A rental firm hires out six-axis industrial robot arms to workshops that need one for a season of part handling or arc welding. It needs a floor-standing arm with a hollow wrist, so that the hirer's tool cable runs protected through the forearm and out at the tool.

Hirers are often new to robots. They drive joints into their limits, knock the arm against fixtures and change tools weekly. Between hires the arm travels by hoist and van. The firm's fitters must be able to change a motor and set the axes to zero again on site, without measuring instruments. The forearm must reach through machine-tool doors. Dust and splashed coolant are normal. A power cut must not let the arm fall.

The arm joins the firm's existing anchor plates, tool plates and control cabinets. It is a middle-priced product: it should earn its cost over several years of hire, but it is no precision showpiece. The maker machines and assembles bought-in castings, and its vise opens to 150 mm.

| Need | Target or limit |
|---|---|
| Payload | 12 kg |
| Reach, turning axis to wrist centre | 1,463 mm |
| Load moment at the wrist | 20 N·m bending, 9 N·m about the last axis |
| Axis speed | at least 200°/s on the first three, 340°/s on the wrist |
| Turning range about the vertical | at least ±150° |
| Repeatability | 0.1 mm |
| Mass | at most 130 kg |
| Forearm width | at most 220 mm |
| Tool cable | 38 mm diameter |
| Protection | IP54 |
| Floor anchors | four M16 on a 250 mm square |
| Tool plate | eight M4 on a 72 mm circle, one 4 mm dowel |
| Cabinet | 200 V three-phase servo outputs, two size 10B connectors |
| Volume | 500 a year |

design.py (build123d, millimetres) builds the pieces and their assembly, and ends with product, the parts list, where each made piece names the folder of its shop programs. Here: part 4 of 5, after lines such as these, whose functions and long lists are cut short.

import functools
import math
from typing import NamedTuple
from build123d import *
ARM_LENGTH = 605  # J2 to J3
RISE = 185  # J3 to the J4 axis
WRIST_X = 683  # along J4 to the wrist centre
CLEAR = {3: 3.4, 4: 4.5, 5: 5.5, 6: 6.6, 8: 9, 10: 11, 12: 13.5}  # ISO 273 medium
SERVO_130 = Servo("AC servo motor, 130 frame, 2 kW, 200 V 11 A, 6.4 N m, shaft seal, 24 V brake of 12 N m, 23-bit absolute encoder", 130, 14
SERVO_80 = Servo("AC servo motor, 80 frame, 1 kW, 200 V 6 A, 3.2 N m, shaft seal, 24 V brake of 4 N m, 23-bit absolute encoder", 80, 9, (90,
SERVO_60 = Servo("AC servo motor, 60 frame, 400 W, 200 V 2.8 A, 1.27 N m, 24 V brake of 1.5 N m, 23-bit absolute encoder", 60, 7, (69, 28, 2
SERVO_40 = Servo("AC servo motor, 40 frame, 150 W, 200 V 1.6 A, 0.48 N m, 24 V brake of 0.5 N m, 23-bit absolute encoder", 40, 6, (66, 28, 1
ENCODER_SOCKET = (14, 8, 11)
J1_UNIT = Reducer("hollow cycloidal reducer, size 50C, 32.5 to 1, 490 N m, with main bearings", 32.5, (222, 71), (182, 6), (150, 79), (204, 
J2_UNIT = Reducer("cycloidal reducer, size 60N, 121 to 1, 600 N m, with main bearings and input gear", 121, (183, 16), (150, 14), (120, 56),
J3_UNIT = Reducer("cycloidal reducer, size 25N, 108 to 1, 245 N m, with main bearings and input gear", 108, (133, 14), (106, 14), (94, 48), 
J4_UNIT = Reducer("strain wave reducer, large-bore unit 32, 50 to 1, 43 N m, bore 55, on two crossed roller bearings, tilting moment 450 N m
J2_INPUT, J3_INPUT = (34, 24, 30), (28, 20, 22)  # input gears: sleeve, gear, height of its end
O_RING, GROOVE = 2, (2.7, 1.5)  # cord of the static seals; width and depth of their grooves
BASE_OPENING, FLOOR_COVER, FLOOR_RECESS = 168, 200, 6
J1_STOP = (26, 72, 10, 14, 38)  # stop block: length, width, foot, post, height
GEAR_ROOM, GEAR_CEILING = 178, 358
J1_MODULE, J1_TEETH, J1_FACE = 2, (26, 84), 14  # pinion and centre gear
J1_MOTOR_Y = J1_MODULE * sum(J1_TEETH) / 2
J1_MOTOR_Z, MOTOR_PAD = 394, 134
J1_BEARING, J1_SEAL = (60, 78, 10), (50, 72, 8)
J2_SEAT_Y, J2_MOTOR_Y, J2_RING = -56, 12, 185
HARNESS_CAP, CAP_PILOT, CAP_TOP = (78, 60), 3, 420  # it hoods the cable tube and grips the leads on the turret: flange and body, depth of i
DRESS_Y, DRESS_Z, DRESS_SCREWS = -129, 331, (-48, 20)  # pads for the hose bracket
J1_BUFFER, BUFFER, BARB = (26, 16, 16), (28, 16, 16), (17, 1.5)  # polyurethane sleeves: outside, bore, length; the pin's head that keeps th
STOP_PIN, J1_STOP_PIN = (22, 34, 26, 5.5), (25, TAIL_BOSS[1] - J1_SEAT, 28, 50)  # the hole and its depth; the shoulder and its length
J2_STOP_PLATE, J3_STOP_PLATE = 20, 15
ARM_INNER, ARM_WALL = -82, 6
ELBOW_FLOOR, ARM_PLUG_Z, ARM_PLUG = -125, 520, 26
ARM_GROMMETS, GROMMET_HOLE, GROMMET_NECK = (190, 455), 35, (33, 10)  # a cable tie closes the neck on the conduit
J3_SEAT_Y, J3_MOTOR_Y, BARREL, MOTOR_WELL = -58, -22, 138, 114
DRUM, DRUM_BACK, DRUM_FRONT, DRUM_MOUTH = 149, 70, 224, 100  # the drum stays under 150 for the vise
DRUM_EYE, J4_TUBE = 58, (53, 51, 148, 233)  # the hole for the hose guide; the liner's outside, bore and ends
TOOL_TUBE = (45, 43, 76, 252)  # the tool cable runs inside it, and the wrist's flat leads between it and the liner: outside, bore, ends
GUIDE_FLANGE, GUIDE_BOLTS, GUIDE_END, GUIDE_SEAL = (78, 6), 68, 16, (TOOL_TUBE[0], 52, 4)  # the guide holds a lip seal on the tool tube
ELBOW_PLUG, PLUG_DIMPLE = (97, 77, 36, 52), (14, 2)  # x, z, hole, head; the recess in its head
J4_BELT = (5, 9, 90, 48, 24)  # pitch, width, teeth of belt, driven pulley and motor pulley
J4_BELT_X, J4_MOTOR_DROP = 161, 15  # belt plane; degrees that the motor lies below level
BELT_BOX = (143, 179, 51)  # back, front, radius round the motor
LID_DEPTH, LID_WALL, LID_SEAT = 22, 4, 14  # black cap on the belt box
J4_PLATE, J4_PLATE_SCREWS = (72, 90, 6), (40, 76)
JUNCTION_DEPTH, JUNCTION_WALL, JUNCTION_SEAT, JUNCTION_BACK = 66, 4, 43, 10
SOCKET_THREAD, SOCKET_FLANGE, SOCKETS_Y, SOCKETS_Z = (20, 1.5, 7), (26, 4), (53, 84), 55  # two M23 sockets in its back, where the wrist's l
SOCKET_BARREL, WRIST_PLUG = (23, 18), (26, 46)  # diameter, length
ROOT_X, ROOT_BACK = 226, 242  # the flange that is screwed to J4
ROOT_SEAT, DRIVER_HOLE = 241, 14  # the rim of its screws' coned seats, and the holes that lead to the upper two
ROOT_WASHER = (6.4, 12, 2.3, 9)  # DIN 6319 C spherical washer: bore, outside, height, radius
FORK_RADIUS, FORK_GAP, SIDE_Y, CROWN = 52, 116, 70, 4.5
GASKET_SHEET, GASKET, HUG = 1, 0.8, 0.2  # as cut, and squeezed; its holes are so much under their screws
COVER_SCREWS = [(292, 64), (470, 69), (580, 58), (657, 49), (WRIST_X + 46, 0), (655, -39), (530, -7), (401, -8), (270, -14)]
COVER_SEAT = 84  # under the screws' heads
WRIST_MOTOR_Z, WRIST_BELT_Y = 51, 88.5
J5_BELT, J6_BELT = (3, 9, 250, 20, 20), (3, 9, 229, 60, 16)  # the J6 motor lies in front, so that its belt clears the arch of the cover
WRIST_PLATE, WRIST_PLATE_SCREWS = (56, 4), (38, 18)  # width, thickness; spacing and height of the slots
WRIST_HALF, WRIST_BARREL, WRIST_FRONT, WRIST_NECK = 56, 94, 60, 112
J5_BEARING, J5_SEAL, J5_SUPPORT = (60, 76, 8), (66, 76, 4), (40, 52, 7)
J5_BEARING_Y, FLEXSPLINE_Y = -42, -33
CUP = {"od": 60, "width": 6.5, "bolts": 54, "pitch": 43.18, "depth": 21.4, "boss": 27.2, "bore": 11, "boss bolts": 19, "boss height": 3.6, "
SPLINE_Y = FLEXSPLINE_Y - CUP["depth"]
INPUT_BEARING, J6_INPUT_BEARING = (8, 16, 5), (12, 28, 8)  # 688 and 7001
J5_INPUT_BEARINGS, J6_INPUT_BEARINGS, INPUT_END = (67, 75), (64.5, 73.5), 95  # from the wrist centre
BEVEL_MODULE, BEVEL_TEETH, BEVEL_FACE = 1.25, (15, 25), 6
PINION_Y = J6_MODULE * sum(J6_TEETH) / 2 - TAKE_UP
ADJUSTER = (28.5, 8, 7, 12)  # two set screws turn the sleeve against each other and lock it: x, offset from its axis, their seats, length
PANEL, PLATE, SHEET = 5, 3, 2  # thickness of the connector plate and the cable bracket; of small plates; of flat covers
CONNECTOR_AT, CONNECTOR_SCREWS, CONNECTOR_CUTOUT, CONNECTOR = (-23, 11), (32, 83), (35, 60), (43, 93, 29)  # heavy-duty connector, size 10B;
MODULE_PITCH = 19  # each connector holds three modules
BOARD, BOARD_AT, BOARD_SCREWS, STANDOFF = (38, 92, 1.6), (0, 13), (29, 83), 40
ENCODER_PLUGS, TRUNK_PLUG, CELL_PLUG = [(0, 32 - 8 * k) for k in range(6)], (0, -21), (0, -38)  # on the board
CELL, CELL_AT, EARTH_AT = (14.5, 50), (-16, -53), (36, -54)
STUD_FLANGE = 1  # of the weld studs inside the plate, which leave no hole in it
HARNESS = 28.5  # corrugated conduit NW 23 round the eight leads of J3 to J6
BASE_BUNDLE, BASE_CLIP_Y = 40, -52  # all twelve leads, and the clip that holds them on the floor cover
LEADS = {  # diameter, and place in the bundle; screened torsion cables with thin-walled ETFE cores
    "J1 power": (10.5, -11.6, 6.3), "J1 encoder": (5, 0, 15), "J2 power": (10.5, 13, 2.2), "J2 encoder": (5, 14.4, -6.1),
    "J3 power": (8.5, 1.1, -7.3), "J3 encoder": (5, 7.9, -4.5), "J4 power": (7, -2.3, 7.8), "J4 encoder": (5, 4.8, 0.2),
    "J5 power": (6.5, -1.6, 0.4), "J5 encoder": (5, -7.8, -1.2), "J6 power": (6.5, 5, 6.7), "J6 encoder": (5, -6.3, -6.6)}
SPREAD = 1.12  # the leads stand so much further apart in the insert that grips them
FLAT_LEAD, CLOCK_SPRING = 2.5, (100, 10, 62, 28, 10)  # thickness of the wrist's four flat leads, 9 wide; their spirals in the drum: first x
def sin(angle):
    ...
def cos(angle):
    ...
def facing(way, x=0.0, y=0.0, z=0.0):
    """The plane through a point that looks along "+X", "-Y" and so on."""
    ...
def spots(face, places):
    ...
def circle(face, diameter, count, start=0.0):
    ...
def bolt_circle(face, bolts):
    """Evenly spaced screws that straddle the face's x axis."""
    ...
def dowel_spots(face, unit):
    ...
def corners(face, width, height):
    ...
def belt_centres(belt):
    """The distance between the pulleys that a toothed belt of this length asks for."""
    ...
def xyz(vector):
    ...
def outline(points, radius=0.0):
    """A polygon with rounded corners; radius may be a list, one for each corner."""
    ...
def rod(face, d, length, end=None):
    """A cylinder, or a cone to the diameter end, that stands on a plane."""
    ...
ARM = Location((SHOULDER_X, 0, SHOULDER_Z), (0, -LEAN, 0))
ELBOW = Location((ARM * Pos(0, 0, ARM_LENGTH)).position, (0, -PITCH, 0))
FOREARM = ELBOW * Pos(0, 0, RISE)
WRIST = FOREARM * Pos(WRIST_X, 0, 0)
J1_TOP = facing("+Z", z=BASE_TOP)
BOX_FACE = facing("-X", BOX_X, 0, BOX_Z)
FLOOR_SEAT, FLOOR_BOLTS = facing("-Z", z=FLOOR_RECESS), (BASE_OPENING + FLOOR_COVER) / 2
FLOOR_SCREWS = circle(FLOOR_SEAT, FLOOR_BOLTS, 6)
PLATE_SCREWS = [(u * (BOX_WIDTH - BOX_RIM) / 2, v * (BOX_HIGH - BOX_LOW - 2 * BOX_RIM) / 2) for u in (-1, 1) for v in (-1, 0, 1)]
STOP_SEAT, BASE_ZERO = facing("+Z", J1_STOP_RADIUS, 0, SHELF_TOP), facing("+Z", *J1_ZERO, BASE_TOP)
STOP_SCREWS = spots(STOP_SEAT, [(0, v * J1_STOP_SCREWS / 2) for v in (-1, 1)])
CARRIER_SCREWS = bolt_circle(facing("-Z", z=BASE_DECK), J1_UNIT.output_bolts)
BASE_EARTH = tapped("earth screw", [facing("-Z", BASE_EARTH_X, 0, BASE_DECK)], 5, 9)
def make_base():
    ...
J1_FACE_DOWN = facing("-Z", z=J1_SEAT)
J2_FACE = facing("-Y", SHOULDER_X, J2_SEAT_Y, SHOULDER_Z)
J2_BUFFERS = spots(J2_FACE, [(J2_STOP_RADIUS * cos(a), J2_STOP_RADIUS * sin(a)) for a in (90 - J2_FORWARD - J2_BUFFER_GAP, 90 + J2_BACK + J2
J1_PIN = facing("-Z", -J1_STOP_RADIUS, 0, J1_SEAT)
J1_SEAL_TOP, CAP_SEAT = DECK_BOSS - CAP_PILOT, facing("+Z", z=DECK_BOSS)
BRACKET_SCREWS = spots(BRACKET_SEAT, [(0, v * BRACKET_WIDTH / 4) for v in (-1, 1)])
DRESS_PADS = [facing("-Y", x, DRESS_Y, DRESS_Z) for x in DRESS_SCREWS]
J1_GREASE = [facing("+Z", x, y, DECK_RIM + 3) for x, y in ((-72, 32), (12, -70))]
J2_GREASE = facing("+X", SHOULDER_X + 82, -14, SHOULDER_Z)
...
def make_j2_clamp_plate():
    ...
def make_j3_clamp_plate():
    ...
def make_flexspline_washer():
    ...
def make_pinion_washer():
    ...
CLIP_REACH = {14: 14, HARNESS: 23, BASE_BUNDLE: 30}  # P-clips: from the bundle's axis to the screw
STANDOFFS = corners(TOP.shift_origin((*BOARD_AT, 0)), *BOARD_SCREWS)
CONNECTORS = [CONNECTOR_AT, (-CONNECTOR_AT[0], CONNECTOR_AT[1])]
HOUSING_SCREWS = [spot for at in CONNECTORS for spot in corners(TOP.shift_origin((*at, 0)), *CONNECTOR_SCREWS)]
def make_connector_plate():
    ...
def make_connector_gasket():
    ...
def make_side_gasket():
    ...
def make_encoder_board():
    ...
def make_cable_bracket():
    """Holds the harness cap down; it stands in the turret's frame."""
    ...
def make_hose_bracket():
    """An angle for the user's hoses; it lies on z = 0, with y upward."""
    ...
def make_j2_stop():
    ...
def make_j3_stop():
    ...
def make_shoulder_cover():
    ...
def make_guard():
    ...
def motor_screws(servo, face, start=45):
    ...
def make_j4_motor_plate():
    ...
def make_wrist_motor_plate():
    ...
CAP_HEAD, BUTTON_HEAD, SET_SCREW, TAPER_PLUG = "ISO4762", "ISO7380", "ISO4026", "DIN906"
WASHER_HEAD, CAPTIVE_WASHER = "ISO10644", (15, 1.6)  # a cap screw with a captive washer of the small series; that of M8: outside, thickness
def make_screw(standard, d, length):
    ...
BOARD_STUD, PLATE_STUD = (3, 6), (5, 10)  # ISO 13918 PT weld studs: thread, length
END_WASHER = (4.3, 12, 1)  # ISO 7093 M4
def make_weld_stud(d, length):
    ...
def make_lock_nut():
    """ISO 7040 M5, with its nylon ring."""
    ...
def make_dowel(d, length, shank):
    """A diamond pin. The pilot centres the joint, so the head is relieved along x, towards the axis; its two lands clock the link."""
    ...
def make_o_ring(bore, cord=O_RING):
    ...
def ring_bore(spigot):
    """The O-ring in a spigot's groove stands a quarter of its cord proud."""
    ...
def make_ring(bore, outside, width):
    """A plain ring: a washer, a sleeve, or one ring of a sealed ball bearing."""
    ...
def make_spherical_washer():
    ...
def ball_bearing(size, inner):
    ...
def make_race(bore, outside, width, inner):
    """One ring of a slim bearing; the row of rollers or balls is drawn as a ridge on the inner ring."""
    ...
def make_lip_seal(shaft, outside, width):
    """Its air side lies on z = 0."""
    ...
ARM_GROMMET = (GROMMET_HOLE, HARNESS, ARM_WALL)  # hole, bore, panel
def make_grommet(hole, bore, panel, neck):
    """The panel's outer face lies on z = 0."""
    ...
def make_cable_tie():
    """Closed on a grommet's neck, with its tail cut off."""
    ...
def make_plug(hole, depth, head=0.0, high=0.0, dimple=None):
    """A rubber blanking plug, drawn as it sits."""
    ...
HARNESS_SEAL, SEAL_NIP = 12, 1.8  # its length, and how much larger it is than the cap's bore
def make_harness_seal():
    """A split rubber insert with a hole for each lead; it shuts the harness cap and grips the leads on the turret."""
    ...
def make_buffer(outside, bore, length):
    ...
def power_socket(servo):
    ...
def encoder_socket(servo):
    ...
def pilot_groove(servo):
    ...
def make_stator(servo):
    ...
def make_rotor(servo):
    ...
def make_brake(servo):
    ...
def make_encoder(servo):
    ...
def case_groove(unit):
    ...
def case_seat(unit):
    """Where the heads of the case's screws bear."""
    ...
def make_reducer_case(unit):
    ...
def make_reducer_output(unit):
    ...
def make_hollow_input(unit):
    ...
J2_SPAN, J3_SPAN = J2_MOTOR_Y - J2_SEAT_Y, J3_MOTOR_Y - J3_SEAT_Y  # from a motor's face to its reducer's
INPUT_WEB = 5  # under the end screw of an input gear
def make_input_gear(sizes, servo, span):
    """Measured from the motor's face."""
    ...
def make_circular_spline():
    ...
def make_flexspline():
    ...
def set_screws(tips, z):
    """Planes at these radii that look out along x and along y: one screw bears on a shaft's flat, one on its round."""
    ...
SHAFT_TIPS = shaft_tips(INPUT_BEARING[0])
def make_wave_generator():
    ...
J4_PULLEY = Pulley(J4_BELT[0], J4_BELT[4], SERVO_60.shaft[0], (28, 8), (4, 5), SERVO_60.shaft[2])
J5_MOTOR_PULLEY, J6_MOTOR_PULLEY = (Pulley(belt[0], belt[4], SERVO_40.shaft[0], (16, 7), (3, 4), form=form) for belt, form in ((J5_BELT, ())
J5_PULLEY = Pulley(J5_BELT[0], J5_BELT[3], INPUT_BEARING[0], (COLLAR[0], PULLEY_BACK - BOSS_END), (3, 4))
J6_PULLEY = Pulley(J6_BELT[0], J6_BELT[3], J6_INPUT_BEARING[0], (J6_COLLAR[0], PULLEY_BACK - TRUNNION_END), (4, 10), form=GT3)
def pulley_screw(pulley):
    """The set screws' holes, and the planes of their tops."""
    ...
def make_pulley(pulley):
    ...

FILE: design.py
class BeltRun:
    """A toothed belt in place. It starts from its driven pulley, whose plane has a groove along x, and runs to the motor's axis."""

    def __init__(self, belt, driven, motor):
        self.pitch, self.width, self.teeth, first, second = belt
        self.plane = Plane(driven.origin, motor - driven.origin, driven.z_dir)
        self.centres, self.radii = belt_centres(belt), [n * self.pitch / (2 * math.pi) for n in (first, second)]
        self.slant = math.asin((self.radii[0] - self.radii[1]) / self.centres)
        self.run = self.centres * math.cos(self.slant)
        groove = math.atan2(driven.x_dir.dot(self.plane.y_dir), driven.x_dir.dot(self.plane.x_dir))
        self.start = (math.pi / 2 - self.slant - groove) * self.radii[0] % self.pitch
        turned = math.degrees(math.pi / 2 - self.slant - (self.start - self.run) % self.pitch / self.radii[1])
        self.motor_pulley = self.plane.location * Pos(self.centres, 0) * Rot(0, 0, turned)

    def point(self, s, height):
        """The point that lies s along the loop, clockwise from the top of the driven pulley, and height outside the pitch line."""
        (r1, r2), a, s = self.radii, self.slant, s % (self.pitch * self.teeth)
        wrap = r2 * (math.pi - 2 * a)
        if s < self.run:
            return (r1 + height) * math.sin(a) + s * math.cos(a), (r1 + height) * math.cos(a) - s * math.sin(a)
        if (s := s - self.run) < wrap:
            return self.centres + (r2 + height) * math.sin(a + s / r2), (r2 + height) * math.cos(a + s / r2)
        if (s := s - wrap) < self.run:
            return self.centres + (r2 + height) * math.sin(a) - s * math.cos(a), -(r2 + height) * math.cos(a) - s * math.sin(a)
        t = a - math.pi / 2 - (s - self.run) / r1
        return (r1 + height) * math.cos(t), (r1 + height) * math.sin(t)


def make_belt(run, form=()):
    land, back, depth, width, _ = form or HTD[run.pitch]
    tooth = [(-0.49 * width, 0), (-0.25 * width, 0.82 * depth), (0.25 * width, 0.82 * depth), (0.49 * width, 0)]
    inside = [run.point(run.start + k * run.pitch + u, -land - deep) for k in range(run.teeth) for u, deep in tooth]
    top = [run.point(s, back) for s in (0, run.run)]
    with BuildPart() as belt:
        with BuildLine(mode=Mode.PRIVATE) as outside:
            Line(*top)
            ThreePointArc(top[1], (run.centres + run.radii[1] + back, 0), (top[1][0], -top[1][1]))
            Line(*[(x, -y) for x, y in top[::-1]])
            ThreePointArc((top[0][0], -top[0][1]), (-run.radii[0] - back, 0), top[0])
        extrude(Pos(0, 0, -run.width / 2) * Face(outside.wire(), [Wire.make_polygon(inside)]), run.width, dir=(0, 0, 1))
    return belt.part


def make_bevel(bevel):
    """Straight teeth that taper to the apex, which is the origin; one points along x."""
    cone = math.degrees(math.atan2(bevel.teeth, bevel.mate))
    reach = BEVEL_MODULE * math.hypot(bevel.teeth, bevel.mate) / 2
    small, virtual = 1 - BEVEL_FACE / reach, bevel.teeth / cos(cone)
    pitch = BEVEL_MODULE * virtual / 2

    def on_back(height, share=1.0):
        return share * (reach * sin(cone) + height * cos(cone)), share * (reach * cos(cone) - height * sin(cone))

    flank = []
    for height in (-1.6, -0.9, -0.3, 0.3, 0.95):
        r = pitch + height * BEVEL_MODULE
        a = tooth_half(BEVEL_MODULE, virtual, 0.02, r)
        flank.append((r * cos(a) - pitch, r * sin(a)))
    section = flank + [(h, -v) for h, v in flank[::-1]]
    tooth = Solid.make_loft([Wire.make_polygon([(on_back(h, share)[0], v * share, on_back(h, share)[1]) for h, v in section]) for share in (small, 0.995)], ruled=True)
    root, toe, bore = on_back(-1.3 * BEVEL_MODULE), on_back(-1.3 * BEVEL_MODULE, small - 0.005), bevel.bore / 2
    heel = on_back(-1.8 * BEVEL_MODULE)
    with BuildPart() as gear:
        turn([(bore, toe[1]), toe, root, heel, (bevel.hub[0] / 2, heel[1] + 0.3), (bevel.hub[0] / 2, bevel.hub[1]), (bore, bevel.hub[1])])
        add([Rot(0, 0, 360 * k / bevel.teeth) * tooth for k in range(bevel.teeth)])
        add([rod(facing("+X", -bevel.hub[0], 0, bevel.pin[2]), bevel.pin[0], 2 * bevel.hub[0]), rod(TOP, bevel.bore, bevel.hub[1])], mode=Mode.SUBTRACT)
    return gear.part


def clip_axis(d):
    return d / 2 + 2.5


def make_p_clip(d, width, hole, size):
    """The bundle runs along y and the screw is at +x. Steel band and rubber lining are one piece."""
    with BuildPart() as clip:
        with BuildSketch(Plane.XZ):
            with Locations((0, clip_axis(size))):
                Circle(clip_axis(size) - 0.1)
            Rectangle(CLIP_REACH[size] + width / 2, 2, align=Align.MIN)
            with Locations((0, clip_axis(size))):
                Circle(d / 2, mode=Mode.SUBTRACT)
        extrude(amount=width / 2, both=True)
        with Locations((CLIP_REACH[size], 0)):
            Cylinder(hole / 2, 10, mode=Mode.SUBTRACT)
    return clip.part


def make_cell():
    d, length = CELL
    with BuildPart() as cell:
        turn(broken([(0, -length / 2), (d / 2, -length / 2), (d / 2, length / 2 - 1), (2.5, length / 2 - 1), (2.5, length / 2), (0, length / 2)]))
    return cell.part


def make_ring_terminal():
    with BuildPart() as terminal:
        with BuildSketch():
            Circle(4.75)
            Rectangle(8, 3.4, align=(Align.MIN, Align.CENTER))
            Circle(2.65, mode=Mode.SUBTRACT)
        extrude(amount=0.8)
        add(rod(facing("+X", 7, 0, 2.5), 4.9, 10.5))
    return terminal.part


STANDOFF_FLATS = 5.5


@functools.cache
def make_standoff():
    with BuildPart() as standoff:
        Cylinder(0.59 * STANDOFF_FLATS, STANDOFF, align=(Align.CENTER, Align.CENTER, Align.MIN))
        chamfer(standoff.edges().filter_by(GeomType.CIRCLE), 0.08 * STANDOFF_FLATS)
        with BuildSketch():
            RegularPolygon(STANDOFF_FLATS / 2, 6, major_radius=False, rotation=30)
            Circle(BOARD_STUD[0] / 2, mode=Mode.SUBTRACT)
        extrude(amount=STANDOFF, mode=Mode.INTERSECT)
    return standoff.part


def make_connector_housing():
    """Bulkhead housing, size 10B, with its locking lever."""
    width, length, height = CONNECTOR
    with BuildPart() as housing:
        with BuildSketch():
            RectangleRounded(width, length, 5)
            pierce(places(corners(TOP, *CONNECTOR_SCREWS)), CLEAR[4])
        extrude(amount=4)
        with BuildSketch():
            RectangleRounded(width, length - 20, 5)
        extrude(amount=height)
        with BuildSketch(Plane.XZ.offset(9 - length / 2), Plane.XZ.offset(length / 2 - 11)):
            add(outline([(6, 8), (-6, 8), (-2 - width / 2, height - 6), (-2 - width / 2, height + 13), (9 - width / 2, height + 13), (6, 20)], 3))
        extrude(amount=2)
        with BuildSketch(Plane.XY.offset(height + 3)), Locations((-width / 2, 0)):
            Rectangle(4, length - 20)
        extrude(amount=8)
        with BuildSketch():
            RectangleRounded(*CONNECTOR_CUTOUT, 2)
        extrude(amount=height, mode=Mode.SUBTRACT)
    return housing.part


def make_connector_seal():
    with BuildPart() as seal:
        with BuildSketch():
            RectangleRounded(*CONNECTOR[:2], 5)
            RectangleRounded(*CONNECTOR_CUTOUT, 2, mode=Mode.SUBTRACT)
            pierce(places(corners(TOP, *CONNECTOR_SCREWS)), CLEAR[4])
        extrude(amount=GASKET_SHEET)
    return seal.part


INSERT_BACK = 12  # how far the contacts stand behind the housing
MAIN_MODULES = [[(3, 4), (4, 1.6)]] * 3  # rows of contacts, by count and diameter: three of 40 A and four of 10 A for each of J1 to J3
SECOND_MODULES = [[(6, 1.6)] * 2, [(6, 1.6)] * 2, [(7, 1), (6, 1), (7, 1)]]  # the phases of J4 to J6; their brakes; the encoders, in a screened module


def module_y(k):
    return (1 - k) * MODULE_PITCH


def make_connector_insert(modules):
    with BuildPart() as insert:
        with BuildSketch(Plane.XY.offset(-INSERT_BACK)):
            RectangleRounded(CONNECTOR_CUTOUT[0] - 1, CONNECTOR_CUTOUT[1] - 1, 2)
        extrude(amount=INSERT_BACK)
        with BuildSketch():
            RectangleRounded(*CONNECTOR_CUTOUT, 2)
        extrude(amount=16)
        with BuildSketch(Plane.XY.offset(16)):
            for k, rows in enumerate(modules):
                for j, (count, d) in enumerate(rows):
                    with Locations((0, module_y(k) + 14 * ((j + 0.5) / len(rows) - 0.5))), GridLocations(30 / count, 0, count, 1):
                        Circle(d / 2)
        extrude(amount=9)
    return insert.part


SOCKET_END = SOCKET_FLANGE[1] + SOCKET_BARREL[1]
PLUG_ENDS = (SOCKET_END - 12, SOCKET_END - 12 + WRIST_PLUG[1])


@functools.cache
def make_wrist_socket():
    """An M23 panel socket; its seat lies on z = 0."""
    with BuildPart() as socket:
        turn(stepped([(SOCKET_THREAD[0], -SOCKET_THREAD[2], 0), (SOCKET_FLANGE[0], 0, SOCKET_FLANGE[1]), (SOCKET_BARREL[0], SOCKET_FLANGE[1], SOCKET_END)]))
    return socket.part


@functools.cache
def make_wrist_plug():
    """Its mate, screwed home."""
    (start, end), d = PLUG_ENDS, WRIST_PLUG[0]
    with BuildPart() as plug:
        turn(stepped([(d, start, start + 18), (d - 3, start + 18, end - 10), (d - 6, end - 10, end)], [(SOCKET_BARREL[0], start, SOCKET_END), (0, SOCKET_END, end)]))
    return plug.part


# ================================================================ Where the pieces stand
WORLD = Location()


def on(frame, planes, lift=0.0):
    return [frame * plane.offset(lift).location for plane in planes]


PLATE_AT = BOX_FACE.offset(GASKET).location
CONNECTOR_PLACES = [PLATE_AT * Location((*at, PANEL + GASKET), (0, 0, 180 * k)) for k, at in enumerate(CONNECTORS)]
BOARD_STUDS = [place * Rot(180, 0, 0) for place in on(PLATE_AT, STANDOFFS)]
BOARD_PLACE = PLATE_AT * Location((*BOARD_AT, -STUD_FLANGE - STANDOFF), (180, 0, 0))
CLIP_PLACE = PLATE_AT * Location((*CELL_AT, -STUD_FLANGE), (180, 0, -90))
CELL_PLACE = CLIP_PLACE * Location((0, 0, clip_axis(14)), (90, 0, 0))
EARTH_PLACES = [PLATE_AT * Location((*EARTH_AT, -STUD_FLANGE), (180, 0, 180)), BASE_EARTH.spots[0].location * Rot(0, 0, 180)]
CLIP_STUD = CLIP_PLACE * Pos(CLIP_REACH[14], 0)
PLATE_STUDS, PLATE_NUTS = ([CLIP_STUD * Pos(0, 0, a), EARTH_PLACES[0] * Pos(0, 0, b)] for a, b in ((-STUD_FLANGE, -STUD_FLANGE), (2, 0.8)))
BASE_CLIP = Location((0, BASE_CLIP_Y, FLOOR_RECESS - GASKET + STUD_FLANGE), (0, 0, 90))
FLOOR_STUD = BASE_CLIP * Pos(CLIP_REACH[BASE_BUNDLE], 0)
J1_PLACE, GEAR_TURN = J1_FACE_DOWN.location, Rot(0, 0, 180 / J1_TEETH[1])
GEAR_PLACE = GEAR_TURN * Pos(0, 0, GEAR_Z)
J1_MOTOR_PLACE = facing("-Z", 0, J1_MOTOR_Y, J1_MOTOR_Z).location * Rot(0, 0, 90)
J2_CASE, J2_OUTPUT = J2_FACE.location, ARM * facing("-Y", y=J2_SEAT_Y).location
J2_MOTOR_PLACE = J2_CASE * Pos(0, 0, -J2_SPAN)
HOSE_PLACE = facing("-Y", 0, DRESS_Y, DRESS_Z + 2).location
J2_STOP_PLACE, J3_STOP_PLACE = (ARM * facing("-Y", 0, ARM_INNER + thick, z).location for thick, z in ((J2_STOP_PLATE, 0), (J3_STOP_PLATE, ARM_LENGTH)))
GROMMET_PLACES = on(ARM, [facing("+Y", 0, ARM_INNER, z) for z in ARM_GROMMETS])
J3_CASE, J3_OUTPUT = ELBOW * J3_FACE.location, ARM * facing("-Y", 0, J3_SEAT_Y, ARM_LENGTH).location
J3_MOTOR_PLACE = J3_CASE * Location((0, 0, -J3_SPAN), (0, 0, 90))
J4_PLACE = ELBOW * J4_FACE.location
J4_RUN = BeltRun(J4_BELT, facing("+X", J4_BELT_X, 0, RISE), J4_MOTOR_AXIS + Vector(J4_BELT_X, 0, 0))
RING_PLACE = ELBOW * facing("+X", J4_BELT_X, 0, RISE).location
J4_PLATE_PLACE = ELBOW * J4_RUN.plane.location * Pos(J4_RUN.centres, 0, BELT_BOX[0] - J4_PLATE[2] - J4_BELT_X)
J4_MOTOR_PLACE = J4_PLATE_PLACE * Rot(0, 0, 180)
J4_PULLEY_PLACE = ELBOW * J4_RUN.motor_pulley
GUIDE_PLACE = ELBOW * facing("+X", DRUM_BACK, 0, RISE).location
HARNESS_PLACE = ELBOW * Plane(HARNESS_CLAMP.origin, (-HARNESS_CLAMP.origin.X, 0, -HARNESS_CLAMP.origin.Z), (0, 1, 0)).location * Pos(-CLIP_REACH[HARNESS], 0)
NEAR, FAR, AHEAD = WRIST * facing("-Y").location, WRIST * facing("+Y").location, WRIST * facing("+X").location
J5_RUN = BeltRun(J5_BELT, side_face(-1, WRIST_X, 0, WRIST_BELT_Y), Vector(J5_MOTOR_X, -WRIST_BELT_Y, WRIST_MOTOR_Z))
J6_RUN = BeltRun(J6_BELT, side_face(1, WRIST_X, 0, WRIST_BELT_Y), Vector(J6_MOTOR_X, WRIST_BELT_Y, WRIST_MOTOR_Z))
WRIST_PLATES = [FOREARM * side_face(-1, J5_MOTOR_X, WRIST_MOTOR_Z).location, FOREARM * side_face(1, J6_MOTOR_X, WRIST_MOTOR_Z).location * Rot(0, 0, 180)]
J5_MOTOR_PLACE, J6_MOTOR_PLACE = WRIST_PLATES[0] * Rot(0, 0, 90), WRIST_PLATES[1] * Rot(0, 0, -90)
J5_PULLEY_PLACE, J6_PULLEY_PLACE = (FOREARM * run.motor_pulley for run in (J5_RUN, J6_RUN))
SPLINE_PLACE = NEAR * Pos(0, 0, -SPLINE_Y)
GENERATOR_END = SPLINE_PLACE * facing("-Z").location
PINION_PLACE = AHEAD * Pos(PINION_Y, 0)
BEVEL_PLACE, WHEEL_PLACE = FAR * Pos(0, 0, PINION_Y), PINION_PLACE * Rot(180, 0, 0)
ALONG_J4 = FOREARM * facing("+X").location

MOTORS = {  # the motor, where it stands, and how its rotor is turned
    "J1": (SERVO_130, J1_MOTOR_PLACE, J1_MOTOR_PLACE),
    "J2": (SERVO_130, J2_MOTOR_PLACE, J2_MOTOR_PLACE),
    "J3": (SERVO_80, J3_MOTOR_PLACE, J3_MOTOR_PLACE),
    "J4": (SERVO_60, J4_MOTOR_PLACE, J4_PULLEY_PLACE * Pos(0, 0, BELT_BOX[0] - J4_PLATE[2] - J4_BELT_X)),
    "J5": (SERVO_40, J5_MOTOR_PLACE, J5_PULLEY_PLACE * Pos(0, 0, SIDE_Y - WRIST_BELT_Y)),
    "J6": (SERVO_40, J6_MOTOR_PLACE, J6_PULLEY_PLACE * Pos(0, 0, SIDE_Y - WRIST_BELT_Y))}


class Screws(NamedTuple):
    body: str
    standard: str
    d: int
    length: int
    places: list


def motor_heads(axis):
    servo, place, _ = MOTORS[axis]
    return on(place, motor_screws(servo, facing("-Z", z=-servo.flange), -45))


def case_heads(unit, place):
    return on(place, bolt_circle(TOP, unit.case_bolts), case_seat(unit))


SCREWS = {
    "Carrier screw": Screws("base", CAP_HEAD, 12, 40, on(WORLD, CARRIER_SCREWS)),
    "Floor cover screw": Screws("base", BUTTON_HEAD, 4, 10, on(WORLD, FLOOR_SCREWS, GASKET + SHEET)),
    "Connector plate screw": Screws("base", CAP_HEAD, 5, 14, on(PLATE_AT, spots(TOP, PLATE_SCREWS), PANEL)),
    "Connector screw": Screws("base", CAP_HEAD, 4, 10, on(PLATE_AT, HOUSING_SCREWS, PANEL + GASKET + 4)),
    "Board screw": Screws("base", BUTTON_HEAD, 3, 5, on(BOARD_PLACE, corners(TOP, *BOARD_SCREWS), BOARD[2])),
    "Earth screw": Screws("base", BUTTON_HEAD, 5, 8, [EARTH_PLACES[1] * Pos(0, 0, 0.8)]),
    "J1 stop screw": Screws("base", CAP_HEAD, 10, 25, on(WORLD, STOP_SCREWS, J1_STOP[2])),
    "Centre gear screw": Screws("J1 input", CAP_HEAD, 5, 16, on(GEAR_PLACE, GEAR_SCREWS)),
    "J1 case screw": Screws("turret", CAP_HEAD, 8, 40, case_heads(J1_UNIT, J1_PLACE)),
    "J1 pinion screw": Screws("J1 rotor", CAP_HEAD, 6, 16, [J1_MOTOR_PLACE * Pos(0, 0, PINION_ENDS[1] + PLATE)]),
    "J1 motor screw": Screws("turret", CAP_HEAD, 8, 30, motor_heads("J1")),
    "Cable bracket screw": Screws("turret", CAP_HEAD, 6, 14, on(WORLD, BRACKET_SCREWS, PANEL)),
    "Hose bracket screw": Screws("turret", CAP_HEAD, 6, 12, on(WORLD, DRESS_PADS, PLATE)),
    "Turret grease plug": Screws("turret", TAPER_PLUG, 8, 8, on(WORLD, [*J1_GREASE, J2_GREASE])),
    "J2 case screw": Screws("turret", CAP_HEAD, 8, 30, case_heads(J2_UNIT, J2_CASE)),
    "J2 motor screw": Screws("turret", CAP_HEAD, 8, 30, motor_heads("J2")),
    "J2 input screw": Screws("J2 rotor", CAP_HEAD, 6, 16, [J2_MOTOR_PLACE * Pos(0, 0, SERVO_130.shaft[1] + INPUT_WEB)]),
    "J2 output screw": Screws("lower arm", CAP_HEAD, 12, 45, on(ARM, bolt_circle(SHOULDER_SEAT, J2_UNIT.output_bolts), PLATE)),  # class 12.9, tightened to 129 N m; the joint's faces are bare and dry
    "J2 outer screw": Screws("lower arm", WASHER_HEAD, 8, 30, on(ARM, OUTER_SCREWS, CAPTIVE_WASHER[1])),  # class 10.9, tightened to 35 N m
    "J2 stop screw": Screws("lower arm", CAP_HEAD, 12, 40, on(ARM, J2_STOP_SPOTS, J2_STOP_PLATE)),
    "Arm stop screw": Screws("lower arm", CAP_HEAD, 8, 30, on(ARM, J3_STOP_SPOTS, J3_STOP_PLATE)),
    "Shoulder cover screw": Screws("lower arm", BUTTON_HEAD, 4, 8, on(ARM, spots(SHOULDER_PLANE, SHOULDER_SCREWS), SHEET)),
    "Arm grease plug": Screws("lower arm", TAPER_PLUG, 8, 8, on(ARM, [SHOULDER_SEAT, ELBOW_SEAT])),

    "J3 output screw": Screws("lower arm", CAP_HEAD, J3_UNIT.output_bolts[1], 40, on(ARM, bolt_circle(ELBOW_SEAT, J3_UNIT.output_bolts), PLATE)),  # class 12.9, tightened to 129 N m; the joint's faces are bare and dry
    "J3 case screw": Screws("elbow", CAP_HEAD, 6, 25, case_heads(J3_UNIT, J3_CASE)),
    "J3 motor screw": Screws("elbow", CAP_HEAD, 6, 20, motor_heads("J3")),
    "J3 input screw": Screws("J3 rotor", CAP_HEAD, 5, 16, [J3_MOTOR_PLACE * Pos(0, 0, SERVO_80.shaft[1] + INPUT_WEB)]),
    "Elbow grease plug": Screws("elbow", TAPER_PLUG, 8, 8, on(ELBOW, [J3_GREASE])),
    "Drum screw": Screws("elbow", CAP_HEAD, 4, 4, on(ELBOW, [DRUM_SCREW])),
    "Ring pulley screw": Screws("J4 input", CAP_HEAD, 3, 20, on(RING_PLACE, RING_SCREWS)),
    "J4 case screw": Screws("elbow", CAP_HEAD, 5, 20, case_heads(J4_UNIT, J4_PLACE)),
    "J4 motor screw": Screws("elbow", CAP_HEAD, 5, 12, motor_heads("J4")),
    "J4 pulley screw": Screws("J4 rotor", SET_SCREW, *J4_PULLEY.screw, on(J4_PULLEY_PLACE, pulley_screw(J4_PULLEY)[1])),
    "J4 plate screw": Screws("elbow", CAP_HEAD, 5, 14, on(ELBOW, corners(J4_PLATE_SEAT, *J4_PLATE_SCREWS), J4_PLATE[2])),
    "Belt lid screw": Screws("elbow", CAP_HEAD, 4, 20, on(ELBOW, circle(BELT_LID_SEAT, BELT_LID_BOLTS, 3), LID_SEAT)),
    "Drum cover screw": Screws("elbow", BUTTON_HEAD, 4, 8, on(ELBOW, circle(DRUM_END, DRUM_BOLTS, 6), SHEET)),
    "Hose guide screw": Screws("elbow", BUTTON_HEAD, 4, 8, on(GUIDE_PLACE, GUIDE_HOLES.spots, SHEET)),
    "Guard screw": Screws("elbow", BUTTON_HEAD, 4, 8, on(ELBOW, corners(GUARD_SEAT, *GUARD_SCREWS), SHEET)),
    "Junction cover screw": Screws("elbow", CAP_HEAD, 4, 50, on(ELBOW, JUNCTION_TOP[0].spots, JUNCTION_SEAT - JUNCTION_DEPTH)),
    "Harness clip screw": Screws("elbow", CAP_HEAD, 6, 12, on(ELBOW, [HARNESS_CLAMP], 2)),
    "J4 output screw": Screws("forearm", CAP_HEAD, 6, 20, on(FOREARM, ROOT_SCREWS, WASHER_LIFT + ROOT_WASHER[2])),
    "J5 motor screw": Screws("forearm", CAP_HEAD, 4, 10, motor_heads("J5")),
    "J6 motor screw": Screws("forearm", CAP_HEAD, 4, 10, motor_heads("J6")),
    "Wrist plate screw": Screws("forearm", CAP_HEAD, 4, 10, on(FOREARM, plate_screws(-1) + plate_screws(1), WRIST_PLATE[1])),
    "J5 motor pulley screw": Screws("J5 rotor", SET_SCREW, *J5_MOTOR_PULLEY.screw, on(J5_PULLEY_PLACE, pulley_screw(J5_MOTOR_PULLEY)[1])),
    "J6 motor pulley screw": Screws("J6 rotor", SET_SCREW, *J6_MOTOR_PULLEY.screw, on(J6_PULLEY_PLACE, pulley_screw(J6_MOTOR_PULLEY)[1])),
    "Side cover screw": Screws("forearm", CAP_HEAD, 4, 20, on(FOREARM, [side_face(side, x, z, COVER_SEAT) for side in (-1, 1) for x, z in COVER_SCREWS])),
    "Circular spline screw": Screws("forearm", CAP_HEAD, 3, 12, on(NEAR, SPLINE_SCREWS, CUP["width"])),
    "J5 cap screw": Screws("forearm", CAP_HEAD, 3, 14, on(NEAR, CAP_SCREWS)),
    "Retainer screw": Screws("forearm", CAP_HEAD, 3, 10, on(FAR, RETAINER_SCREWS)),
    "Wave generator screw": Screws("J5 input", SET_SCREW, 3, 5, on(SPLINE_PLACE, set_screws([tip + 5 for tip in SHAFT_TIPS], GENERATOR_SCREW))),
    "Shaft end screw": Screws("J5 input", CAP_HEAD, 4, 6, [GENERATOR_END * Pos(0, 0, END_WASHER[2])]),
    "J5 pulley screw": Screws("J5 input", SET_SCREW, *J5_PULLEY.screw, on(NEAR * Pos(0, 0, WRIST_BELT_Y), pulley_screw(J5_PULLEY)[1])),
    "J6 pulley screw": Screws("J6 input", SET_SCREW, *J6_PULLEY.screw, on(FAR * Pos(0, 0, WRIST_BELT_Y), pulley_screw(J6_PULLEY)[1])),
    "Flexspline screw": Screws("wrist", CAP_HEAD, 5, 16, on(WRIST, circle(FLEXSPLINE_SEAT, CUP["boss bolts"], 6), CUP["boss height"] + SHEET)),
    "Trunnion screw": Screws("wrist", CAP_HEAD, 4, 12, on(FAR, TRUNNION_SCREWS)),
    "Adjuster screw": Screws("wrist", SET_SCREW, 4, ADJUSTER[3], on(WRIST, ADJUSTER_SEATS, -1)),
    "Wrist grease plug": Screws("wrist", TAPER_PLUG, 8, 8, on(WRIST, sum(PORT_SEATS, []))),
    "Nose screw": Screws("wrist", CAP_HEAD, 4, 40, on(AHEAD, NOSE_SCREWS)),
    "Nose corner screw": Screws("wrist", CAP_HEAD, 4, 16, on(AHEAD, CORNER_SCREWS))}
UNITS = {"J1": J1_UNIT, "J2": J2_UNIT, "J3": J3_UNIT, "J4": J4_UNIT}


def dowels_at(unit, place):
    length, deep = unit.dowels[3:]
    return on(place, dowel_spots(TOP, unit), unit.output[1] + deep - length)


def face_ring_at(unit, place):
    return place * Pos(0, 0, unit.output[1] - GROOVE[1] + O_RING / 2)


def dowel(unit):
    return make_dowel(unit.dowels[1], *unit.dowels[3:])


def screw(name):
    return make_screw(*SCREWS[name][1:4])


def main_bearings(unit, place):
    return [place * Pos(0, 0, z) for z in unit.bearings[3]]


def main_race(unit, inner):
    return make_race(*unit.bearings[:3], inner)


# ================================================================ Harness
X, Y, Z = Vector(1, 0, 0), Vector(0, 1, 0), Vector(0, 0, 1)


def station(body, frame, point, heading):
    """A point on a cable's way, and its direction there."""
    at = (frame * Pos(point)).position
    return body, at, ((frame * Pos(Vector(point) + Vector(heading))).position - at).normalized()


def beside(way, u, v):
    """The way of one cable that keeps its place in a bundle."""
    side, before, points = X, Z, []
    for body, at, heading in way:
        if (normal := before.cross(heading)).length > 1e-6:
            side = side.rotate(Axis((0, 0, 0), normal), before.get_angle(heading))
        before = heading
        points.append((body, at + side * u + heading.cross(side) * v, heading))
    return points


SLACK_TURN = [  # J1 twists the leads between the clip on the floor cover and the insert on the turret: 630 mm, 270 degrees a metre
    station("base", BASE_CLIP, (0, 0, clip_axis(BASE_BUNDLE)), -Y), station("base", WORLD, (68, 4, 52), (0.1, 1, 0.3)), station("base", WORLD, (4, 68, 84), (-1, 0, 0.35)),
    station("base", WORLD, (-44, 24, 124), (0, -1, 0.9))]
RISER = [station("base", WORLD, (0, 0, 215), Z), *[station("turret", WORLD, (0, 0, z), Z) for z in (CAP_TOP - HARNESS_SEAL, CAP_TOP + 2)]]
GROMMET_ENDS = (ARM_INNER + GROMMET_NECK[1], ARM_INNER - 2)
J3_LOOP = [  # 645 mm lie free between the upper sleeve and the clip, so that the conduit stays slack with the forearm folded back
    ((-16, -24, 446), (-0.7, 0.9, -0.4)), ((-96, 30, 344), (-0.6, 0.2, -0.6)), ((-174, 74, 324), (-0.7, 0.5, 0.3)),
    ((-214, 106, 378), (-0.2, 0.2, 1)), ((-200, 100, 450), (0.6, -0.4, 0.9)), ((-108, 58, 514), (1, -0.2, 1))]
UP_THE_ARM = [  # a loop behind the arm pays out for J2, and one below the elbow for J3; only the insert, the sleeves and the clip hold them, and the other points just give their shape
    station("turret", WORLD, (-22, 0, 520), (-0.35, 0, 1)), station("turret", ARM, (-132, 0, 305), Z), station("lower arm", ARM, (-78, -14, 364), X), station("lower arm", ARM, (-24, -26, 305), -Z),
    station("lower arm", ARM, (-18, -26, 245), (0.2, -0.1, -1)), *[station("lower arm", ARM, (0, y, ARM_GROMMETS[0]), -Y) for y in GROMMET_ENDS],
    *[station("lower arm", ARM, (0, -132, z), Z) for z in (ARM_GROMMETS[0] + 50, ARM_GROMMETS[1] - 50)], *[station("lower arm", ARM, (0, y, ARM_GROMMETS[1]), Y) for y in GROMMET_ENDS[::-1]],
    *[station("lower arm", ARM, *point) for point in J3_LOOP], station("elbow", HARNESS_PLACE, (0, 0, clip_axis(HARNESS)), -Y)]
CONDUITS = [UP_THE_ARM[:7], UP_THE_ARM[9:]]  # a slit conduit sleeves each loop
OVER_J3 = [station("elbow", ELBOW, (-96, 58, 22), (0.1, 0, 1)), station("elbow", ELBOW, (-48, 68, 60), X)]
BRANCHES = {  # from the bundle to each plug: the points on the way, and the direction in the motor's frame in which the cable enters
    "J1 power": ([], -X), "J1 encoder": ([station("turret", WORLD, (-34, 24, 510), (-0.1, 0.05, 1)), station("turret", WORLD, (-42, 48, 569), (0, 1, 0.2))], -X),
    "J2 power": ([station("turret", WORLD, (50, 14, 490), (1, 0.6, 1)), station("turret", WORLD, (76, 66, 528), (0, 1, 0.4))], X),
    "J2 encoder": ([station("turret", WORLD, (56, 2, 452), (1, 0.9, 0.5)), station("turret", WORLD, (75, 60, 470), Y), station("turret", WORLD, (75, 160, 492), (0, 1, 0.3))], X),
    "J3 power": ([station("elbow", ELBOW, (-107, 48, 10), Z), station("elbow", ELBOW, (-77, 46, 42), X)], -X), "J3 encoder": ([station("elbow", ELBOW, (-84, 82, 6), (0.3, 1, 0.2))], -Y),
    "J4 power": ([station("elbow", ELBOW, (30, 68, 100), (1, 0.05, 0.6))], -X), "J4 encoder": ([], -X),
    "J5 power": ([station("forearm", FOREARM, (302, 2, 50), X)], Z), "J5 encoder": ([], -Y),
    "J6 power": ([station("forearm", FOREARM, (302, 34, 54), (1, 0.8, 0)), station("forearm", FOREARM, (345, 52, 56), X)], -Z),
    "J6 encoder": ([station("forearm", FOREARM, (300, 36, 42), (1, 0.8, 0)), station("forearm", FOREARM, (345, 52, 42), X), station("forearm", FOREARM, (368, 25, 42), -Y)], -Z)}
WRIST_LEADS = list(BRANCHES)[-4:]


def motor_end(name):
    """The last stretch of a lead, into its socket on the motor."""
    (axis, kind), (branch, entry) = name.split(), BRANCHES[name]
    servo, place, _ = MOTORS[axis]
    socket, size = (power_socket(servo), servo.box) if kind == "power" else (encoder_socket(servo), ENCODER_SOCKET)
    return [*branch, station(("turret", "elbow", "forearm")[(int(axis[1]) - 1) // 2], place, socket - Vector(*(e * s / 2 for e, s in zip(entry, size))), entry)]


def wrist_contact(name, z, heading):
    """Where a lead of J5 or J6 meets the socket or the plug of its axis."""
    axis, kind = name.split()
    return station("elbow", ELBOW * SOCKET_SEATS[axis == "J6"].location, (0, -3 if kind == "power" else 4, z), heading)


def lead_finish(name):
    return "black rubber" if "power" in name else "dark grey rubber"


def harness_cable(name):
    """From the base to a motor, or to the junction cover for J5 and J6."""
    (d, u, v), number = LEADS[name], int(name[1])
    if "encoder" in name:
        start = [station("base", BOARD_PLACE, (*ENCODER_PLUGS[number - 1], BOARD[2] + 6), Z)]
    else:
        connector, x, y = (0, -8, module_y(number - 1)) if number < 4 else (1, -8, module_y(0) - 7 * (number - 4))
        start = [station("base", CONNECTOR_PLACES[connector], (x, y, z), -Z) for z in (-INSERT_BACK, -STANDOFF)]
    way = [*beside(SLACK_TURN[::-1], u, v)[::-1], *beside(RISER, SPREAD * u, SPREAD * v), *beside(UP_THE_ARM * (number > 2) + OVER_J3 * (number > 3), u, v)]
    return cable(d, start + way + ([wrist_contact(name, PLUG_ENDS[1], -Z)] if number > 4 else motor_end(name)), lead_finish(name))


def wrist_lead(name):
    """A flat lead from the junction cover to a wrist motor. It winds and unwinds in the drum like a clock spring, and runs on between the tool tube and the liner."""
    k, (first, spacing, outer, inner, steps) = WRIST_LEADS.index(name), CLOCK_SPRING
    x, last, gap = first + spacing * (3 - k), 102 - 8 * k, (TOOL_TUBE[0] + J4_TUBE[1]) / 4
    y, z = gap * cos(last), gap * sin(last)
    way = [wrist_contact(name, -SOCKET_THREAD[2], -Z), station("elbow", ELBOW, (86 + 4 * k, 34, 66), -Y), station("elbow", ELBOW, (x, 14, 100), Z)]
    for n in range(steps + 1):
        a, r = last + 32 + 86 * (steps - n), outer + (inner - outer) * n / steps
        way.append(station("elbow" if 2 * n < steps else "forearm", FOREARM, (x, r * cos(a), r * sin(a)), (0, sin(a), -cos(a))))
    way += [station("forearm", FOREARM, (at, y, z), X) for at in (x + 14, J4_TUBE[3])]
    way += [station("forearm", FOREARM, (ROOT_BACK + 2, y, 33), (0.7, 0, 1)), station("forearm", FOREARM, (264, 2 * y, 43), X)]
    return cable(FLAT_LEAD, way + motor_end(name), lead_finish(name))


def cable(d, stations, finish):
    return {"d": d, "finish": finish, "through": [[body, xyz(at), xyz(heading)] for body, at, heading in stations]}


def base_wire(d, finish, *stations):
    return cable(d, [station("base", *s) for s in stations], finish)


if __name__ == "__main__":
    side_gasket, wrist_plate, stop_pin = make_side_gasket(), make_wrist_motor_plate(), make_stop_pin()
    assembly = Compound(children=[
        WORLD * make_base(),  # Base-1
        FLOOR_SEAT.offset((GASKET - GASKET_SHEET) / 2).location * make_floor_gasket(),  # Floor gasket-1
        FLOOR_SEAT.offset(GASKET).location * make_floor_cover(),  # Floor cover-1
        BOX_FACE.offset((GASKET - GASKET_SHEET) / 2).location * make_connector_gasket(),  # Connector gasket-1
        PLATE_AT * make_connector_plate(),  # Connector plate-1
        *[place * make_connector_seal() for place in [place * Pos(0, 0, -(GASKET + GASKET_SHEET) / 2) for place in CONNECTOR_PLACES]],  # Connector seal
        CONNECTOR_PLACES[0] * make_connector_housing(),  # Connector housing-1
        CONNECTOR_PLACES[0] * make_connector_insert(MAIN_MODULES),  # Connector insert-1
        CONNECTOR_PLACES[1] * make_connector_housing(),  # Second connector housing-1
        CONNECTOR_PLACES[1] * make_connector_insert(SECOND_MODULES),  # Second connector insert-1
        *[place * make_weld_stud(*BOARD_STUD) for place in BOARD_STUDS],  # Board stud
        *[place * make_weld_stud(*PLATE_STUD) for place in PLATE_STUDS],  # Plate stud
        *[place * make_lock_nut() for place in PLATE_NUTS],  # Stud nut
        *[place * make_standoff() for place in [stud * Pos(0, 0, STUD_FLANGE) for stud in BOARD_STUDS]],  # Standoff
        BOARD_PLACE * make_encoder_board(),  # Encoder board-1
        CLIP_PLACE * make_p_clip(CELL[0], 12, 5.3, 14),  # Cell clip-1
        CELL_PLACE * make_cell(),  # Backup cell-1
        *[place * make_ring_terminal() for place in EARTH_PLACES],  # Earth terminal
        FLOOR_STUD * Pos(0, 0, -STUD_FLANGE) * make_weld_stud(*PLATE_STUD),  # Floor stud-1
        BASE_CLIP * make_p_clip(BASE_BUNDLE, 12, 5.3, BASE_BUNDLE),  # Base clip-1
        FLOOR_STUD * Pos(0, 0, 2) * make_lock_nut(),  # Floor nut-1
        STOP_SEAT.location * make_j1_stop(),  # J1 stop-1
        J1_TOP.location * make_cable_tube(),  # Cable tube-1
        J1_PLACE * make_reducer_case(J1_UNIT),  # J1 reducer case-1
        J1_PLACE * make_reducer_output(J1_UNIT),  # J1 reducer output-1
        *[place * main_race(J1_UNIT, False) for place in main_bearings(J1_UNIT, J1_PLACE)],  # J1 main bearing outer ring
        *[place * main_race(J1_UNIT, True) for place in main_bearings(J1_UNIT, J1_PLACE)],  # J1 main bearing inner ring
        J1_PLACE * Pos(0, 0, case_groove(J1_UNIT)) * make_o_ring(ring_bore(J1_UNIT.spigot[0])),  # J1 case O-ring-1
        face_ring_at(J1_UNIT, J1_PLACE) * make_o_ring(J1_UNIT.face_ring),  # J1 output O-ring-1
        *[place * dowel(J1_UNIT) for place in dowels_at(J1_UNIT, J1_PLACE)],  # J1 dowel
        GEAR_TURN * J1_PLACE * make_hollow_input(J1_UNIT),  # J1 reducer input-1
        GEAR_PLACE * make_centre_gear(),  # Centre gear-1
        Pos(0, 0, GEAR_CEILING) * make_race(*J1_BEARING, False),  # Centre gear bearing outer ring-1
        Pos(0, 0, GEAR_CEILING) * make_race(*J1_BEARING, True),  # Centre gear bearing inner ring-1
        facing("-Z", z=J1_SEAL_TOP).location * make_lip_seal(*J1_SEAL),  # J1 seal-1
        WORLD * make_turret(),  # Turret-1
        J1_PIN.location * make_j1_stop_pin(),  # J1 stop pin-1
        J1_PIN.offset(J1_STOP_PIN[3]).location * make_buffer(*J1_BUFFER),  # J1 buffer-1
        MOTORS["J1"][1] * make_stator(MOTORS["J1"][0]),  # J1 motor stator-1
        MOTORS["J1"][2] * make_rotor(MOTORS["J1"][0]),  # J1 motor rotor-1
        MOTORS["J1"][1] * make_brake(MOTORS["J1"][0]),  # J1 motor brake-1
        MOTORS["J1"][1] * make_encoder(MOTORS["J1"][0]),  # J1 motor encoder-1
        J1_MOTOR_PLACE * Pos(0, 0, pilot_groove(SERVO_130)) * make_o_ring(ring_bore(SERVO_130.pilot[0])),  # J1 motor O-ring-1
        J1_MOTOR_PLACE * make_j1_pinion(),  # J1 pinion-1
        J1_MOTOR_PLACE * Pos(0, 0, PINION_ENDS[1]) * make_pinion_washer(),  # Pinion washer-1
        WORLD * make_cable_bracket(),  # Cable bracket-1
        WORLD * make_harness_cap(),  # Harness cap-1
        Pos(0, 0, CAP_TOP - HARNESS_SEAL) * make_harness_seal(),  # Harness seal-1
        HOSE_PLACE * make_hose_bracket(),  # Hose bracket-1
        J2_CASE * make_reducer_case(J2_UNIT),  # J2 reducer case-1
        J2_OUTPUT * make_reducer_output(J2_UNIT),  # J2 reducer output-1
        *[place * main_race(J2_UNIT, False) for place in main_bearings(J2_UNIT, J2_CASE)],  # J2 main bearing outer ring
        *[place * main_race(J2_UNIT, True) for place in main_bearings(J2_UNIT, J2_OUTPUT)],  # J2 main bearing inner ring
        J2_CASE * Pos(0, 0, case_groove(J2_UNIT)) * make_o_ring(ring_bore(J2_UNIT.spigot[0])),  # J2 case O-ring-1
        face_ring_at(J2_UNIT, J2_OUTPUT) * make_o_ring(J2_UNIT.face_ring),  # J2 output O-ring-1
        *[place * dowel(J2_UNIT) for place in dowels_at(J2_UNIT, J2_OUTPUT)],  # J2 dowel
        J2_MOTOR_PLACE * make_input_gear(J2_INPUT, SERVO_130, J2_SPAN),  # J2 reducer input-1
        MOTORS["J2"][1] * make_stator(MOTORS["J2"][0]),  # J2 motor stator-1
        MOTORS["J2"][2] * make_rotor(MOTORS["J2"][0]),  # J2 motor rotor-1
        MOTORS["J2"][1] * make_brake(MOTORS["J2"][0]),  # J2 motor brake-1
        MOTORS["J2"][1] * make_encoder(MOTORS["J2"][0]),  # J2 motor encoder-1
        J2_MOTOR_PLACE * Pos(0, 0, pilot_groove(SERVO_130)) * make_o_ring(ring_bore(SERVO_130.pilot[0])),  # J2 motor O-ring-1
        *[place * stop_pin for place in on(WORLD, J2_BUFFERS) + on(ELBOW, [J3_BUFFER])],  # Stop pin
        *[place * make_buffer(*BUFFER) for place in on(WORLD, J2_BUFFERS, STOP_PIN[3])],  # J2 buffer
        ARM * make_lower_arm(),  # Lower arm-1
        ARM * SHOULDER_SEAT.location * make_j2_clamp_plate(),  # J2 clamp plate-1
        ARM * ELBOW_SEAT.location * make_j3_clamp_plate(),  # J3 clamp plate-1
        J2_STOP_PLACE * make_j2_stop(),  # J2 stop-1
        J3_STOP_PLACE * make_j3_stop(),  # J3 stop-1
        ARM * SHOULDER_PLANE.location * make_shoulder_cover(),  # Shoulder cover-1
        ARM * ARM_PLUG_SEAT.location * make_plug(ARM_PLUG, 8, ARM_PLUG + 6, 4),  # Arm plug-1
        *[place * make_grommet(*ARM_GROMMET, GROMMET_NECK) for place in GROMMET_PLACES],  # Arm grommet
        *[place * make_cable_tie() for place in [grommet * Pos(0, 0, GROMMET_NECK[1] - 3.5) for grommet in GROMMET_PLACES]],  # Cable tie
        J3_CASE * make_reducer_case(J3_UNIT),  # J3 reducer case-1
        J3_OUTPUT * make_reducer_output(J3_UNIT),  # J3 reducer output-1
        *[place * main_race(J3_UNIT, False) for place in main_bearings(J3_UNIT, J3_CASE)],  # J3 main bearing outer ring
        *[place * main_race(J3_UNIT, True) for place in main_bearings(J3_UNIT, J3_OUTPUT)],  # J3 main bearing inner ring
        J3_CASE * Pos(0, 0, case_groove(J3_UNIT)) * make_o_ring(ring_bore(J3_UNIT.spigot[0])),  # J3 case O-ring-1
        face_ring_at(J3_UNIT, J3_OUTPUT) * make_o_ring(J3_UNIT.face_ring),  # J3 output O-ring-1
        *[place * dowel(J3_UNIT) for place in dowels_at(J3_UNIT, J3_OUTPUT)],  # J3 dowel
        J3_MOTOR_PLACE * make_input_gear(J3_INPUT, SERVO_80, J3_SPAN),  # J3 reducer input-1
        MOTORS["J3"][1] * make_stator(MOTORS["J3"][0]),  # J3 motor stator-1
        MOTORS["J3"][2] * make_rotor(MOTORS["J3"][0]),  # J3 motor rotor-1
        MOTORS["J3"][1] * make_brake(MOTORS["J3"][0]),  # J3 motor brake-1
        MOTORS["J3"][1] * make_encoder(MOTORS["J3"][0]),  # J3 motor encoder-1
        J3_MOTOR_PLACE * Pos(0, 0, pilot_groove(SERVO_80)) * make_o_ring(ring_bore(SERVO_80.pilot[0])),  # J3 motor O-ring-1
        ELBOW * make_elbow(),  # Elbow-1
        ELBOW * J3_BUFFER.offset(STOP_PIN[3]).location * make_buffer(*BUFFER),  # J3 buffer-1
        ELBOW * ELBOW_PLUG_SEAT.location * make_plug(ELBOW_PLUG[2], 12, ELBOW_PLUG[3], 6, PLUG_DIMPLE),  # Elbow plug-1
        ELBOW * GUARD_SEAT.location * make_guard(),  # Guard-1

        ELBOW * make_junction_cover(),  # Junction cover-1
        *[place * make_wrist_socket() for place in on(ELBOW, SOCKET_SEATS)],  # Wrist socket
        *[place * make_wrist_plug() for place in on(ELBOW, SOCKET_SEATS)],  # Wrist plug
        HARNESS_PLACE * make_p_clip(HARNESS, 15, 6.4, HARNESS),  # Harness clip-1
        ELBOW * DRUM_END.location * make_drum_cover(),  # Drum cover-1
        GUIDE_PLACE * make_hose_guide(),  # Hose guide-1
        GUIDE_PLACE * Pos(0, 0, GUIDE_SEAL_AT) * make_lip_seal(*GUIDE_SEAL),  # Guide seal-1
        ELBOW * BELT_LID_SEAT.location * make_belt_lid(),  # Belt lid-1
        J4_PLACE * make_reducer_case(J4_UNIT),  # J4 reducer case-1
        J4_PLACE * make_reducer_output(J4_UNIT),  # J4 reducer output-1
        *[place * main_race(J4_UNIT, False) for place in main_bearings(J4_UNIT, J4_PLACE)],  # J4 main bearing outer ring
        *[place * main_race(J4_UNIT, True) for place in main_bearings(J4_UNIT, J4_PLACE)],  # J4 main bearing inner ring
        J4_PLACE * Pos(0, 0, case_groove(J4_UNIT)) * make_o_ring(ring_bore(J4_UNIT.spigot[0])),  # J4 case O-ring-1
        *[place * dowel(J4_UNIT) for place in dowels_at(J4_UNIT, J4_PLACE)],  # J4 dowel
        J4_PLACE * make_hollow_input(J4_UNIT),  # J4 reducer input-1
        RING_PLACE * make_ring_pulley(),  # Ring pulley-1
        ELBOW * J4_RUN.plane.location * make_belt(J4_RUN),  # J4 belt-1
        J4_PULLEY_PLACE * make_pulley(J4_PULLEY),  # J4 motor pulley-1
        J4_PLATE_PLACE * make_j4_motor_plate(),  # J4 motor plate-1
        MOTORS["J4"][1] * make_stator(MOTORS["J4"][0]),  # J4 motor stator-1
        MOTORS["J4"][2] * make_rotor(MOTORS["J4"][0]),  # J4 motor rotor-1
        MOTORS["J4"][1] * make_brake(MOTORS["J4"][0]),  # J4 motor brake-1
        MOTORS["J4"][1] * make_encoder(MOTORS["J4"][0]),  # J4 motor encoder-1
        FOREARM * make_forearm(),  # Forearm-1
        ALONG_J4 * make_j4_liner(),  # J4 liner-1
        ALONG_J4 * make_tool_tube(),  # Tool tube-1
        *[place * make_spherical_washer() for place in on(FOREARM, ROOT_SCREWS, WASHER_LIFT)],  # J4 output washer
        *[place * make_plug(DRIVER_HOLE, 8) for place in on(FOREARM, DRIVER_HOLES, -14)],  # Driver hole plug
        *[place * make_plug(10, 8) for place in on(FOREARM, FORK_PLUGS)],  # Fork plug
        *[place * side_gasket for place in on(FOREARM, [facing("-Y", y=side * (SIDE_Y + GASKET / 2) + GASKET_SHEET / 2) for side in (-1, 1)])],  # Side gasket
        FOREARM * make_near_cover(),  # Near cover-1
        FOREARM * make_far_cover(),  # Far cover-1
        *[place * wrist_plate for place in WRIST_PLATES],  # Wrist motor plate
        MOTORS["J5"][1] * make_stator(MOTORS["J5"][0]),  # J5 motor stator-1
        MOTORS["J5"][2] * make_rotor(MOTORS["J5"][0]),  # J5 motor rotor-1
        MOTORS["J5"][1] * make_brake(MOTORS["J5"][0]),  # J5 motor brake-1
        MOTORS["J5"][1] * make_encoder(MOTORS["J5"][0]),  # J5 motor encoder-1
        MOTORS["J6"][1] * make_stator(MOTORS["J6"][0]),  # J6 motor stator-1
        MOTORS["J6"][2] * make_rotor(MOTORS["J6"][0]),  # J6 motor rotor-1
        MOTORS["J6"][1] * make_brake(MOTORS["J6"][0]),  # J6 motor brake-1
        MOTORS["J6"][1] * make_encoder(MOTORS["J6"][0]),  # J6 motor encoder-1
        J5_PULLEY_PLACE * make_pulley(J5_MOTOR_PULLEY),  # J5 motor pulley-1
        FOREARM * J5_RUN.plane.location * make_belt(J5_RUN),  # J5 belt-1
        NEAR * Pos(0, 0, WRIST_BELT_Y) * make_pulley(J5_PULLEY),  # J5 pulley-1
        J6_PULLEY_PLACE * make_pulley(J6_MOTOR_PULLEY),  # J6 motor pulley-1
        FOREARM * J6_RUN.plane.location * make_belt(J6_RUN, GT3),  # J6 belt-1
        FAR * Pos(0, 0, WRIST_BELT_Y) * make_pulley(J6_PULLEY),  # J6 pulley-1
        WRIST * make_wrist_body(),  # Wrist body-1
        NEAR * Pos(0, 0, -J5_BEARING_Y) * make_race(*J5_BEARING, False),  # J5 bearing outer ring-1
        NEAR * Pos(0, 0, -J5_BEARING_Y) * make_race(*J5_BEARING, True),  # J5 bearing inner ring-1
        NEAR * facing("-Z", z=WRIST_HALF).location * make_lip_seal(*J5_SEAL),  # J5 seal-1
        NEAR * make_j5_sleeve(),  # J5 sleeve-1
        SPLINE_PLACE * make_circular_spline(),  # J5 circular spline-1
        SPLINE_PLACE * make_flexspline(),  # J5 flexspline-1
        WRIST * FLEXSPLINE_SEAT.offset(CUP["boss height"]).location * make_flexspline_washer(),  # Flexspline washer-1
        SPLINE_PLACE * make_wave_generator(),  # J5 wave generator-1
        GENERATOR_END * make_ring(*END_WASHER),  # Shaft end washer-1
        NEAR * make_j5_cap(),  # J5 cap-1
        NEAR * make_j5_shaft(),  # J5 input shaft-1
        *[place * ball_bearing(INPUT_BEARING, False) for place in [NEAR * Pos(0, 0, z) for z in J5_INPUT_BEARINGS]],  # J5 input bearing outer ring
